**Spare and original-fit burner for a small paraffin lantern**

**Who and why**
- Lantern makers need a flat-wick oil lamp burner for new lanterns. Owners need the same burner as a spare, with its wick already threaded.
- 200,000 a year.

**Must fit the lantern**
- Seat: a 47.6 mm (1 7/8 inch) round flange with two opposite tabs, 55 mm over their tips, which twist under two lips.
- Tank socket: a 23 mm round shank, 10 mm deep. The tank's floor is 60 mm below the seat.
- Globe plate: a 28 mm hole, 22 mm above the seat. The wick's mouth belongs 30 to 34 mm above the seat.
- User's control: 50 to 65 mm from the burner's axis, a quarter turn from the tabs. Free height there and on the way out is from 6 mm below the seat to 16 mm above.

**Use**
- Wick: flat cotton, 12.5 mm wide, 1.5 to 1.8 mm thick, changed without tools.
- Wick tip adjustable from 3 mm below the mouth to 10 mm above. One turn moves it 15 to 30 mm.
- At most 7 N at the fingers. The setting survives carrying and setting down.
- Flame 15 mm high without soot, on at most 20 ml of paraffin an hour.
- Draught and flame stay out of the tank, which must still breathe.
- Outdoors, in rain.

**Abuse**
- 0.12 N m on the control when a charred wick sticks.
- 9 N downward knock on the control; 6 N sideways when it is used to twist the burner.
- 15 N pushing or pulling the shank.

**Limits**
- 30 g with the wick.
- Factory cost €0.60.

**Maker**
- A lamp and metalware factory with casting, machining, presswork, wire and tube work, soldering, welding, plating and painting. Suppliers of textiles, springs, fasteners and mouldings are nearby.

---

**What the brief comes down to**

Heights count from the seat. The wick's width and the control shaft lie along y, and the tabs along x.

- The wick must be gripped hard enough to move when charred, yet turn with 7 N.
- The hardest bending load is the 9 N knock, far out on the control.
- At 20 ml an hour the flame burns about 16 g of paraffin, which needs some 240 g of air, or 56 cm³/s.
- 30 g and €0.60 leave room for thin steel and few joints.

**Decisions**

1. **A thin pressed body.** A zinc die casting could carry every detail in one shot. But the outer body has about 44 cm² of surface, and at a 1 mm wall that is 44 × 0.1 × 6.6 = 29 g, the whole allowance. Drawn steel at 0.3 mm gives 10 g. Cup, air plate and tube are equally thin: at 0.35 mm the four would weigh 3.4 g more and take the burner to 32.7 g. Brass draws well but costs several times as much per kilogram, so the cost aim picks DC01 steel with 8 µm of zinc. At 200,000 a year the press tools pay.

2. **One outer shell from seat to crown.** A separate base and cone would need a seam all round. One drawn shell carries the 47.6 mm flange, the two tabs, a 44.6 mm skirt, a 38.4 mm band and a 27 mm neck, which leaves 0.5 mm all round in the globe plate. Its crown is 29.5 mm above the seat.

3. **Air on both faces of the wick.** Two windows leave an 8 mm bridge between them, which shields the flame's root. A 6.2 × 1.9 mm slot at each end of the bridge feeds the flame's edges. Together they open 277 mm², so 56 cm³/s passes at about 20 cm/s.

4. **A closed wheel room over the tank.** A 23 mm cup fills the socket and carries the shaft. An air plate covers it, with a dome that clears the wheels by 0.55 mm. The plate's 4.5 mm holes spread the air before it reaches the crown. Two 2.5 mm holes in the cup's floor return spilt paraffin. The tank breathes through these and round the shaft, where the two notches leave about 3 mm².

5. **Two toothed wheels against a fixed pad.** One central wheel would push on a single line and let the wick skew. Two wheels, 6 mm apart, push it evenly. They reach through windows in the wick tube, and a pad 0.5 mm high in the back wall presses the wick into them.
   - The gap from teeth to pad is 0.66 to 0.76 mm. Shaft and tube can back off by 0.175 mm together, which makes it 0.83 to 0.93 mm. A 1.8 mm wick is squeezed to about half, and a 1.5 mm wick by about 0.6 mm.
   - A spring tongue cut from the tube wall would follow different wicks. But one 4 mm wide and 8 mm long yields at 250 × 4 × 0.3² / 6 / 8 = 1.9 N. I prefer the rigid pad.
   - The wheels work at 3.5 mm radius on the wick's face: 2π × 3.5 = 22 mm a turn.

6. **Shaft and ring from one wire.** A pressed knob would add a piece and a joint that must carry torque. Instead, 2.8 mm C10C wire is bent into a 17 mm ring across the shaft, 57.5 mm from the burner's axis.
   - The knock acts 46.9 mm outside the near bearing: 9 × 46.9 = 422 N mm. Over a section modulus of 2.16 mm³ that is 196 MPa, against a yield of about 300 MPa for drawn wire. A 2 mm wire would see 540 MPa and bend.
   - Two keys pinched out of the wire drive the wheels. At 0.12 N m each of the four contacts carries 120 / (4 × 1.73) = 17 N, about 50 MPa.

7. **A folded tube with no solder.** I estimate 200 °C at the mouth, and common soft solder melts from 183 °C. The tube is galvanised strip, folded to a 1.5 mm lap. Its 13 × 2.2 mm bore leaves the thickest wick 0.5 mm in width and 0.4 mm in thickness.

8. **Joints made by the sheet itself.** Soldering the air plate into the shell would save its flange, about 137 × 6.5 × 0.3 mm or 2.1 g, but adds a heated operation and flux to wash off. Cost decides for the flange. It is pressed into the skirt 0.08 mm tight, and its flare seats under the shell's ledge. The tube's mouth is spread over the bridge and its foot under the cup's floor, so the stack is also held by faces.

**Making the pieces**

- **Shell:** drawn in steps, trimmed with the tabs, then pierced, so that drawing doesn't distort the openings. Zinc follows, to cover the cut edges.
- **Cup:** two draws, then the floor is pierced and the rim trimmed with its lugs and notches.
- **Air plate:** dome first, then flange. Every step opens downward.
- **Wick tube:** windows, pad and ribs are made in flat strip, then it is folded round a mandrel.
- **Feed wheels:** 0.6 mm steel strip from a progressive die. Tumbling takes off burrs that would cut cotton.
- **Raiser (shaft and ring):** made on a wire former and nickel plated. The tightest inside radius is 1.4 mm, half the wire's diameter.
- **Bought:** woven cotton wick, cut to about 150 mm. With 33 mm above the seat it reaches the tank's floor with length to spare for trimming.

**Assembly**

1. Push both wheels onto the raiser's keys from its short end. Stake the keys on both sides of each wheel.
2. Lay the raiser into the cup's two notches.
3. Lower the tube beside the wheels, move it 2.3 mm onto them, then 1.7 mm down through the floor until its ribs stand there. Spread its foot.
4. Slide the air plate down the tube and fold the cup's four lugs over it. Check that the raiser turns.
5. Press the shell on, its slot astride the raiser, until the flare seats.
6. Support the foot and spread the tube's mouth over the bridge.
7. Push the wick up from below and wind it in.

**Check against the brief**

| Target | Verdict |
|---|---|
| Seat, tabs, shank | Met: 47.6, 55 and 23 mm; the shank reaches 6 mm and the tube's foot 7.2 mm below the seat, within the socket's 10 mm |
| Globe plate, mouth height | Met: 27 mm neck; mouth at 31.1 mm |
| Control's place | Met: 56.1 to 58.9 mm out; it sweeps from 4 mm below the seat to 14 mm above |
| Wick size and change | The 13 × 2.2 mm bore passes it, and it winds out of the wheels without tools; whether the teeth draw in a new 1.8 mm end, through a gap of under 1 mm, is to be tested |
| Wick travel | Met: the wheels grip 26 mm below the mouth, so the tip can sink well past 3 mm; 10 mm above is also reached |
| Feed per turn | Met: 22 mm |
| 7 N at the fingers | To be tested: it gives 17 N at the wick, but friction depends on the cotton |
| Holding the setting | To be tested, above all with a 1.5 mm wick |
| Flame, soot, fuel use | To be tested |
| Tank shielded yet breathing | Paths provided; to be tested in wind |
| Rain | All steel is plated or galvanised, but the tube's cut edges are bare; to be tested |
| 0.12 N m | The keys hold, at about 50 MPa; the tube's spread foot (winding up) and the folded lugs (winding down), which can see 120 / 3.5 = 34 N, are to be tested |
| 9 N and 6 N on the control | The wire holds, at 196 and 131 MPa; the folded lugs, which take the shaft's lift of about 20 N, are to be tested |
| 15 N on the shank | Pushing is carried by faces. Pulling needs the air plate's press fit: on the bridge alone, 15 × 24.6 / 8 = 46 N mm over 0.075 mm³ is about 610 MPa, which bends it. A least grip must be set for that fit, or the bridge stiffened; the spread ends are to be tested |
| 30 g | Not shown yet, as the nominal sum barely passes: 20.8 g of shell, air plate, cup and tube, 6.0 g of raiser and wheels, 1.6 g of wick and, on both faces of shell, air plate and cup, 150 cm² × 0.0008 cm × 7.1 = 0.9 g of zinc make 29.3 g. Tabs, bridge, lugs, spread ends and press fit are to be tested in the 0.3 mm sheet, and the burner weighed, as the sheet's tolerance can use up the 0.7 g left: it must be bought no thicker than 0.31 mm, or a piece made lighter |
| €0.60 | Not costed; plain steel, the one-wire control and solderless joints serve it, but material, press strokes, plating and assembly must be added up before release |

**Trade-offs I accept**

- The rigid pad bites deep into a thick wick so that a thin one is still held.
- The air plate's flange takes 2.1 g and leaves only 0.7 g to spare on the mass target.
- That press fit will scatter and some will be slack. Flare, spread mouth and lap still locate the plate, but a slack fit leaves the 15 N pull to the bridge, so I accept the scatter only with the least grip or the stiffer bridge that the table asks for.
- The shaft runs on bare sheet edges, and the wheels in their windows limit its end play to 0.6 mm.
- The ring has no stop, so a user can wind the wick right out.

One I don't accept without a warning: there is no gasket, so a tipped lantern can leak beside its own flame, and a seal round the shank would still leave the holes through which the tank breathes. So the spare's pack and the lantern's instructions must say to keep the lantern upright and to empty its tank for transport. Neither is written yet, and the lantern makers are still to be asked whether a warning is enough.

design.py (build123d, millimetres) builds the pieces and their assembly, and ends with product, the parts list, where each made piece names the folder of its shop programs. Its other words: bodies: what moves as one, the first standing still; joins: how the copies of a body hold; joints: a tree, each at 0 in the pose drawn; holds_by: the pair that keeps a setting, or hand, or load; couples: gears, screws, belts and cables; order: each copy with the way it comes from, and how far; show: about six seconds of the product at work; stands: false if it is held, hung or bolted down; mounted: what a wall, door or bench holds; set: formed after fitting; comes_out: pulls right out; part_of: the larger machine; yearly: how many are made in a year; spec: the ratings, loads, sizes and flows of such a product.

FILE: design.py
"""Flat-wick burner for a small hurricane lantern."""
from math import acos, asin, cos, degrees, radians, sin, sqrt

from build123d import *


# Heights count from the seat, under the flange's rim and the tabs. The wick's width and the raiser lie along y.
SHEET = 0.3  # shell, cup, air plate and tube
SEAT_Z = 13

# Shell: flange and tabs mate with the 1 7/8 inch twist-lock seat of the lantern
FLANGE_D, SKIRT_D, BAND_D, NECK_D = 47.6, 44.6, 38.4, 27
HEIGHT = 29.5
LEDGE_D, STEP, STEP_RUN = 46.7, 0.5, 0.65  # the flange is a raised ledge that rounds down to its rim and the tabs
SHELL_FORM = [  # outside of the wall: radius, height, corner radius
    (NECK_D / 2, HEIGHT, 1.6),
    (NECK_D / 2, 20.8, 1.2),
    (BAND_D / 2, 19.7, 1.4),
    (BAND_D / 2, 14.2, 2.5),
    (SKIRT_D / 2, 10.6, 6.5),
    (SKIRT_D / 2, STEP + SHEET, 0.7),
    (LEDGE_D / 2, STEP + SHEET, 0.9),
    (LEDGE_D / 2 + STEP_RUN, SHEET, 0.7),
]
TAB_SPAN, TAB_LONG, TAB_SHORT = 55, -38, 15  # where a tab's long and short flank meet the flange, in degrees
WINDOW_D, BRIDGE_W, WAIST_L, BRIDGE_FLARE, WINDOW_R = 24.6, 8, 12, 27, 0.3  # air windows and the bridge between them
VENT_L, VENT_W, VENT_Y = 6.2, 1.9, 10.3  # slot at each end of the bridge
NOTCH_W, NOTCH_TOP = 3.4, 8.2  # slot for the raiser

# Wick: 1/2 inch flat cotton wick
WICK_W, WICK_T, WICK_EDGE_R = 12.5, 1.8, 0.7
WICK_OUT = 10.5
WICK_BEND_R, WICK_FOLD_R = 3, 1.4  # under the cup, and where the tail doubles back
WICK_TAIL = [  # the limp tail as far as its fold: x, y, height above the floor, heading, lean
    (-WICK_BEND_R, 0, WICK_T / 2, 180, 0),
    (-15.5, -3.5, 1.7, 190, 3),
    (-28, -7.5, 3.5, 190, 21),
    (-40.5, -10.5, 5, 195, 38),
    (-53, -15.5, 6, 212, 42),
    (-65.5, -24, 8.5, 222, 45),
]
WICK_END = [(-63.5, -14, 9, 66, 154), (-57.5, -2, 12, 85, 177)]  # beyond the fold

# Raiser
WIRE_D, BEND_R = 2.8, 2.8
AXLE_X, AXLE_Z = 4.4, 4.8
RING_Y, RING_R, RING_ARC, RING_END = -57.5, 7.1, 284, 2.5  # the ring stands across the shaft and ends in a short straight
RING_POSE = 37  # its spoke from upright, in degrees
AXLE_END = 12.5  # past the far bearing
CURL = 90 + degrees(asin(BEND_R / (RING_R - BEND_R)))  # from the spoke into the ring
SPOKE = sqrt((RING_R - BEND_R) ** 2 - BEND_R**2) - BEND_R
TIP_CHAMFER = 0.3
KEY_SPAN, KEY_T, KEY_CORE = 4, 0.8, 1.7  # two keys, pinched out of the wire's flanks; the section keeps its area
STAKE_SPAN, STAKE_T, STAKE_L = 4.7, 0.6, 1.2  # the keys are struck thinner and wider on both sides of each wheel

# Feed wheels
WHEEL_D, WHEEL_ROOT_D, WHEEL_T, TEETH, TOOTH_R = 8.7, 7, 0.6, 14, 0.3
WHEEL_BORE, WHEEL_Y = 2.9, 3  # the bore slips over the wire; its two notches are driven onto the keys
FEED = radians(AXLE_X - WICK_T / 2)  # mm a degree at the wick's face: 22 mm a turn

# Cup: the shank that enters the lantern's tank socket
BEARING_W = 2.95  # two notches in the rim, which the air plate closes
CUP_D, CUP_BOTTOM, CUP_TOP = 23, -6, AXLE_Z + BEARING_W / 2
CUP_FORM = [(CUP_D / 2, CUP_BOTTOM, 2)]
DRAIN_D, DRAIN_X = 2.5, 6  # either side of the tube: spilt paraffin runs back, and the tank breathes
LUGS, LUG_W, LUG_L, LUG_R = 4, 3, 2, 0.2  # on the rim; they pass the air plate and are folded out over it

# Air plate: covers the wheels and calms gusts; its flange is pressed into the skirt until its flare seats under the ledge
PLATE_TIGHT = 0.08  # the thin flange gives like a tin's lid
PLATE_D, PLATE_Z, FLARE_D = SKIRT_D - 2 * SHEET + PLATE_TIGHT, CUP_TOP + SHEET, 46.2
DOME_D, DOME_FOOT_D, DOME_Z = 18, 20, 10
PLATE_FORM = [  # its upper face: radius, height, corner radius
    (DOME_D / 2, DOME_Z, 1.2),
    (DOME_FOOT_D / 2, PLATE_Z, 0.8),
    (PLATE_D / 2, PLATE_Z, 1.6),
    (PLATE_D / 2, STEP, 0.95),
]
AIR_HOLE_D, AIR_PCD, AIR_HOLES = 4.5, 34, 18
GAP_ANGLE = -degrees(acos(2 * AXLE_X / AIR_PCD))  # this hole runs out through the flange, for the raiser
LUG_SLOT_W, LUG_SLOT_L, LUG_SLOT_R, LUG_PCD = 0.7, LUG_W + 0.2, 0.2, 22.6

# Wick tube: folded from coated strip, its edges lapped on the far narrow side
BORE_W, BORE_T, FOLD_R = 13, 2.2, 0.35
LAP = SHEET + 0.05  # what the second layer adds to the width
TUBE_W, TUBE_T = BORE_W + 2 * SHEET + LAP, BORE_T + 2 * SHEET
PLAY = 0.2  # round the tube in floor, air plate and bridge
LIP_Z, LIP_BOW = HEIGHT + 1.6, 1.4  # the lip is spread to a lens over the bridge
TUBE_FOOT, FOOT_BOW = CUP_BOTTOM - 1.2, 0.9  # the foot likewise under the floor
RIB_W, RIB_L, RIB_R, RIB_H = 8, 0.8, 0.3, 0.6  # a shoulder on each broad side, which stands on the floor
RIB_Z = CUP_BOTTOM + SHEET - PLAY / 2 + RIB_H + RIB_L / 2
SLOT_W, SLOT_L, SLOT_R, SLOT_Z = 1.2, 9, 0.3, AXLE_Z - 0.7  # windows for the wheels, longer below for fitting
PAD_W, PAD_L, PAD_R, PAD_H = 8.5, 4, 1, 0.5  # presses the wick into the teeth, to a nip of 0.8 to 0.9 under load

# Wick travel. Downward it ends where the tip leaves the wheels.
WICK_DOWN = LIP_Z + WICK_OUT - AXLE_Z
WICK_UP = 3


def polar(r, angle):
    return r * cos(radians(angle)), r * sin(radians(angle))


def drawn(form, rim):
    """A round pressing before it is trimmed: flat middle, the corners of form, and on to the point rim."""
    outside = [(0, form[0][1]), *(row[:2] for row in form), rim]
    with BuildPart() as pressing:
        with BuildSketch(Plane.XZ):
            with BuildLine():
                FilletPolyline(outside, radius=[row[2] for row in form])
                offset(amount=SHEET, side=Side.RIGHT if form[0][1] > rim[1] else Side.LEFT)
            make_face()
        revolve(axis=Axis.Z)
    return pressing.part


def locking_tab():
    """One of the two tabs that twist under the lantern's lips."""
    tip, long, short = (TAB_SPAN / 2, 0), polar(FLANGE_D / 2, TAB_LONG), polar(FLANGE_D / 2, TAB_SHORT)
    with BuildSketch() as tab:
        with BuildLine():
            TangentArc(tip, long, tangent=(0, -1))
            TangentArc(tip, short, tangent=(0, 1))
            Line(long, short)
        make_face()
    return tab.sketch


def air_windows():
    """The two openings in the crown, either side of the waisted bridge."""
    x, y, run = BRIDGE_W / 2, WAIST_L / 2, WINDOW_D / 2
    dx, dy = run * sin(radians(BRIDGE_FLARE)), run * cos(radians(BRIDGE_FLARE))
    half = [(x + dx, -y - dy), (x, -y), (x, y), (x + dx, y + dy)]
    with BuildSketch() as windows:
        Circle(WINDOW_D / 2)
        Polygon(*half, *[(-u, -v) for u, v in half], align=None, mode=Mode.SUBTRACT)
        fillet(windows.vertices().filter_by(lambda v: abs(v.Y) > 1), WINDOW_R)
    return windows.sketch


def tube_hole():
    """The opening that the wick tube passes in the cup's floor, the air plate and the bridge."""
    return RectangleRounded(TUBE_T + PLAY, TUBE_W + PLAY, FOLD_R + SHEET + PLAY / 2, mode=Mode.PRIVATE)


def make_shell():
    with BuildPart() as shell:
        add(drawn(SHELL_FORM, (TAB_SPAN / 2 + 1, SHEET)))
        with BuildSketch():
            Circle(FLANGE_D / 2)
            with PolarLocations(0, 2):
                add(locking_tab())
        extrude(amount=HEIGHT, mode=Mode.INTERSECT)
        with BuildSketch(Plane.XY.offset(HEIGHT)):
            add(air_windows())
            add(tube_hole())
            with Locations((0, VENT_Y), (0, -VENT_Y)):
                SlotOverall(VENT_L, VENT_W)
        extrude(amount=-3 * SHEET, mode=Mode.SUBTRACT)
        with BuildSketch(Plane.XZ), Locations((AXLE_X, 0)):
            SlotOverall(2 * NOTCH_TOP, NOTCH_W, rotation=90)
        extrude(amount=FLANGE_D, mode=Mode.SUBTRACT)
    return shell.part


def make_cup(fitted=True):
    """As fitted, its lugs are folded out over the air plate."""
    folded = [*CUP_FORM, (CUP_D / 2, PLATE_Z, LUG_R)], (CUP_D / 2 + LUG_L - LUG_R, PLATE_Z)
    upright = CUP_FORM, (CUP_D / 2, PLATE_Z + LUG_L)
    with BuildPart() as cup:
        add(drawn(*(folded if fitted else upright)))
        with BuildSketch(Plane.XY.offset(CUP_TOP)):
            Circle(CUP_D)
            with PolarLocations(CUP_D / 2, LUGS):
                Rectangle(3 * LUG_L, LUG_W, mode=Mode.SUBTRACT)
        extrude(amount=2 * LUG_L, mode=Mode.SUBTRACT)
        with BuildSketch(Plane.XZ), Locations((AXLE_X, AXLE_Z + BEARING_W / 2)):
            SlotOverall(2 * BEARING_W, BEARING_W, rotation=90)
        extrude(amount=CUP_D, both=True, mode=Mode.SUBTRACT)
        with BuildSketch(Plane.XY.offset(CUP_BOTTOM)):
            add(tube_hole())
            with PolarLocations(DRAIN_X, 2):
                Circle(DRAIN_D / 2)
        extrude(amount=SHEET, mode=Mode.SUBTRACT)
    return cup.part


def lug_slots():
    """Where the cup's lugs pass the air plate."""
    with BuildSketch() as slots, PolarLocations(LUG_PCD / 2, LUGS):
        RectangleRounded(LUG_SLOT_W, LUG_SLOT_L, LUG_SLOT_R)
    return slots.sketch


def make_air_plate():
    with BuildPart() as plate:
        add(drawn(PLATE_FORM, (FLARE_D / 2, STEP)))
        with BuildSketch():
            add(tube_hole())
            add(lug_slots())
            with PolarLocations(AIR_PCD / 2, AIR_HOLES, GAP_ANGLE):
                Circle(AIR_HOLE_D / 2)
            with Locations(polar(AIR_PCD / 2, GAP_ANGLE)):
                Rectangle(AIR_HOLE_D, PLATE_D / 2, align=(Align.CENTER, Align.MAX))
        extrude(amount=DOME_Z, mode=Mode.SUBTRACT)
    return plate.part


def tube_section(z, bow):
    """The folded strip at one height, its broad sides bowed outward. The back wall's edge lies inside the front wall's."""
    x, y = BORE_T / 2, TUBE_W / 2 - SHEET
    with BuildSketch(Plane.XY.offset(z)) as section:
        for s, far, outward in ((1, y, Side.RIGHT), (-1, y - LAP, Side.LEFT)):
            folds = (s * x, -y), (s * x, far)
            with BuildLine() as inside:
                Line((0, -y), folds[0])
                SagittaArc(*folds, -s * bow) if bow else Line(*folds)
                Line(folds[1], (s * (FOLD_R - x), far))
                fillet(inside.vertices().filter_by(lambda v: s * v.X > FOLD_R), FOLD_R)
                offset(amount=SHEET, side=outward)
            make_face()
    return section.sketch.face()


def make_wick_tube(fitted=True):
    """As fitted, its two ends are spread: the lip over the bridge, and the foot, which leads the wick in, under the floor."""
    spread = [(TUBE_FOOT, FOOT_BOW), (CUP_BOTTOM, PLAY / 2), (CUP_BOTTOM + SHEET / 2, 0),
              (HEIGHT - SHEET, 0), (HEIGHT, PLAY / 2), (LIP_Z, LIP_BOW)]
    embosses = [  # the face that the punch meets and its way, height, and the form
        (-TUBE_T / 2, 1, AXLE_Z, PAD_W, PAD_L, PAD_R, PAD_H),
        *[(way * BORE_T / 2, way, RIB_Z, RIB_W, RIB_L, RIB_R, RIB_H) for way in (1, -1)],
    ]
    with BuildPart() as tube:
        loft([tube_section(*level) for level in (spread if fitted else [(TUBE_FOOT, 0), (LIP_Z, 0)])], ruled=True)
        with BuildSketch(Plane.YZ), Locations((WHEEL_Y, SLOT_Z), (-WHEEL_Y, SLOT_Z)):
            RectangleRounded(SLOT_W, SLOT_L, SLOT_R)
        extrude(amount=TUBE_T, mode=Mode.SUBTRACT)
        for x, way, z, width, length, r, h in embosses:
            for face, mode in ((x + way * SHEET, Mode.ADD), (x, Mode.SUBTRACT)):
                with BuildSketch(Plane((face, 0, z), x_dir=(0, 1, 0), z_dir=(way, 0, 0))):
                    RectangleRounded(width + 2 * h, length + 2 * h, r + h)
                extrude(amount=h, taper=45, mode=mode)
    return tube.part


def tooth_corners():
    """Tips and roots of the star, before they are rounded."""
    radii = (WHEEL_D / 2 + TOOTH_R, WHEEL_ROOT_D / 2 - TOOTH_R / 3)
    return [polar(radii[k % 2], 180 * k / TEETH) for k in range(2 * TEETH)]


def make_feed_wheel():
    with BuildPart() as wheel:
        with BuildSketch() as star:
            Polygon(*tooth_corners(), align=None)
            fillet(star.vertices(), TOOTH_R)
            Circle(WHEEL_BORE / 2, mode=Mode.SUBTRACT)
            SlotOverall(KEY_SPAN, KEY_T, mode=Mode.SUBTRACT)
        extrude(amount=WHEEL_T / 2, both=True)
    return wheel.part


def make_raiser(staked=True):
    keys = [(0, 2 * WHEEL_Y + WHEEL_T, KEY_SPAN, KEY_T)]  # middle, length, span, thickness
    stakes = [(y + side * (WHEEL_T + STAKE_L) / 2, STAKE_L, STAKE_SPAN, STAKE_T) for y in (WHEEL_Y, -WHEEL_Y) for side in (1, -1)]
    with BuildPart() as raiser:
        with BuildLine() as path:
            Line((0, AXLE_END), (0, RING_Y + BEND_R))
            JernArc((0, RING_Y + BEND_R), (0, -1), BEND_R, 90)
        with BuildLine(Plane.XZ.offset(-RING_Y)) as ring:
            spoke = PolarLine((BEND_R, 0), SPOKE, 0)
            curl = JernArc(spoke @ 1, spoke % 1, BEND_R, -CURL)
            hoop = JernArc(curl @ 1, curl % 1, RING_R, -RING_ARC)
            Line(hoop @ 1, hoop @ 1 + (hoop % 1) * RING_END)
        with BuildSketch(Plane.XZ.offset(-AXLE_END)):
            Circle(WIRE_D / 2)
        sweep(path=Wire(path.edges() + ring.edges()))
        chamfer(raiser.faces().filter_by(GeomType.PLANE).edges(), TIP_CHAMFER)
        for y, length, span, thickness in keys + stakes if staked else ():
            with BuildSketch(Plane.XZ.offset(y)):
                Circle(STAKE_SPAN)
                Rectangle(KEY_CORE, STAKE_SPAN, mode=Mode.SUBTRACT)
            extrude(amount=length / 2, both=True, mode=Mode.SUBTRACT)
            with BuildSketch(Plane.XZ.offset(y)):
                SlotOverall(span, thickness)
            extrude(amount=length / 2, both=True)
    return raiser.part


def across_wick(x, y, z, heading, lean):
    """The plane of a section of the tail: its x runs across the wick, its z along it."""
    return Plane(Pos(x, y, z) * Rot(0, 0, heading) * Rot(-lean, 0, 0) * Plane.YZ.rotated((180, 0, 0)).location)


def make_wick():
    section = RectangleRounded(WICK_W, WICK_T, WICK_EDGE_R).face()
    tip = SEAT_Z + LIP_Z + WICK_OUT
    tail = [across_wick(*row) for row in WICK_TAIL]
    crease = Axis(tail[-1].from_local_coords((0, WICK_FOLD_R, 0)), -tail[-1].x_dir)
    fold = tail[-1] * section
    with BuildPart() as wick:
        with BuildLine(Plane.XZ):
            upright = Line((0, tip), (0, WICK_T / 2 + WICK_BEND_R))
            JernArc(upright @ 1, upright % 1, WICK_BEND_R, -90)
        sweep(Pos(0, 0, tip) * Rot(0, 0, 90) * section)
        loft([plane * section for plane in tail])
        revolve(fold, crease, 180)
        loft([fold.rotate(crease, 180), *[across_wick(*row) * section for row in WICK_END]])
    return wick.part


if __name__ == "__main__":
    seat = Pos(0, 0, SEAT_Z)
    axle = seat * Pos(AXLE_X, 0, AXLE_Z) * Rot(0, -90 - RING_POSE, 0)
    wheel = make_feed_wheel()
    assembly = Compound(children=[
        seat * make_shell(),  # Shell-1
        seat * make_wick_tube(),  # Wick tube-1
        seat * make_cup(),  # Cup-1
        seat * make_air_plate(),  # Air plate-1
        axle * make_raiser(),  # Raiser-1
        *[axle * Pos(0, y, 0) * Rot(90, 0, 0) * wheel for y in (-WHEEL_Y, WHEEL_Y)],  # Feed wheel
        Pos(0, -LAP / 2, 0) * make_wick(),  # Wick-1
    ])

PLATED = {"material": "steel DC01", "finish": "zinc steel"}
RING_AT = [AXLE_X, RING_Y, SEAT_Z + AXLE_Z]
product = {
    "name": "Flat-wick lantern burner",
    "yearly": 200000,
    "part_of": "hurricane lantern",
    "stands": False,
    "mounted": ["Shell-1"],
    "pieces": {
        "Shell": {"folder": "shell", **PLATED},
        "Wick tube": {"folder": "wick_tube", "material": "galvanised steel DX51D", "finish": "zinc steel", "set": True},
        "Cup": {"folder": "cup", **PLATED, "set": True},
        "Air plate": {"folder": "air_plate", **PLATED},
        "Feed wheel": {"folder": "feed_wheel", **PLATED},
        "Raiser": {"folder": "raiser", "material": "cold-heading steel C10C", "finish": "nickel", "set": True},
        "Wick": {"bought": "flat cotton wick 12.5 mm, cut from the roll", "material": "fabric", "finish": "#e6d8bc fabric", "grams": 1.6},
    },
    "bodies": {"burner": ["Shell-1"], "raiser": ["Raiser-1", "Feed wheel-1", "Feed wheel-2"], "wick": ["Wick-1"]},
    "joins": [
        ["Wick tube-1", "Cup-1", "stake"],  # the floor lies between the ribs and the spread foot
        ["Cup-1", "Air plate-1", "stake"],  # folded lugs
        ["Air plate-1", "Shell-1", "press"],
        ["Wick tube-1", "Shell-1", "stake"],  # the spread lip holds the shell down on the air plate's flare
        ["Raiser-1", "Feed wheel-1", "stake"],
        ["Raiser-1", "Feed wheel-2", "stake"],
    ],
    "joints": [  # both keep their setting by the friction of the wick, squeezed between wheels and pad
        {"name": "ring", "type": "hinge", "on": "burner", "moves": "raiser", "at": RING_AT, "axis": [0, 1, 0],
         "range": [-WICK_DOWN / FEED, WICK_UP / FEED],  # it has no stop and turns on without end
         "holds_by": ["Feed wheel-1", "Wick-1"]},
        {"name": "feed", "type": "slide", "on": "burner", "moves": "wick", "at": [0, 0, SEAT_Z + AXLE_Z], "axis": [0, 0, 1],
         "range": [-WICK_DOWN, WICK_UP], "comes_out": True, "holds_by": ["Feed wheel-1", "Wick-1"]},
    ],
    "couples": [  # the teeth of both wheels bite into the weave
        {"follows": "feed", "drive": "ring", "between": ["Wick-1", "Feed wheel-1"], "friction": True},
    ],
    "order": [
        {"group": "wheel set", "steps": [  # on the bench, where the dies reach the wire from both sides
            {"put": ["Raiser-1"]},
            {"put": ["Feed wheel-1"], "from": [0, 1, 0], "travel": 18},
            {"put": ["Feed wheel-2"], "from": [0, 1, 0], "travel": 12},
        ]},
        {"put": ["Cup-1"]},
        {"put": ["@wheel set"], "from": [0, 0, 1], "travel": 15},
        {"put": ["Wick tube-1"], "path": [[0, 0, 1.7], [-2.3, 0, 0], [0, 0, 20]]},  # down beside the wheels, onto them, into the floor
        {"put": ["Air plate-1"], "from": [0, 0, 1], "travel": 35},
        {"put": ["Shell-1"], "from": [0, 0, 1], "travel": 35},
        {"put": ["Wick-1"], "from": [0, 0, -1], "travel": 55},  # pushed up to the wheels, then wound in by the ring
    ],
    "show": [
        {"move": {"ring": WICK_UP / FEED}, "seconds": 0.8},
        {"move": {"ring": (2 - WICK_OUT) / FEED}, "seconds": 1.7},
        {"move": {"ring": (-7 - WICK_OUT) / FEED}, "seconds": 1.3},
        {"move": {"ring": 0}, "seconds": 2.2},
    ],
    "spec": {
        "grams": 30,
        "hot": {"Wick-1": 250},  # only the tip, where the paraffin boils; the flame above it is far hotter
        "work": [{"drive": "ring", "by": "finger", "out": "feed", "travel": WICK_DOWN + WICK_UP, "newtons": 4}],
        "loads": [
            {"joint": "ring", "newton_metres": 0.12},  # a charred wick that sticks until the teeth strip it
            {"on": "Raiser-1", "newtons": 9, "way": [0, 0, -1], "at": RING_AT},  # a knock
            {"on": "Raiser-1", "newtons": 6, "way": [1, 0, 0], "at": RING_AT},  # as the twist lock's lever
            {"on": "Cup-1", "newtons": 15, "way": [0, 0, -1]},  # drawn from a gummed socket
            {"on": "Cup-1", "newtons": 15, "way": [0, 0, 1]},  # and pushed into it
        ],
        "flows": [
            {"of": "air", "bar": 0, "in": [0, 17, SEAT_Z + 1], "out": [8, 0, SEAT_Z + HEIGHT - 1], "bore": 4},
            {"of": "paraffin", "bar": 0, "in": [-DRAIN_X, 0, SEAT_Z - 4], "out": [-DRAIN_X, 0, SEAT_Z + CUP_BOTTOM + SHEET], "bore": 2},  # drain
        ],
    },
}
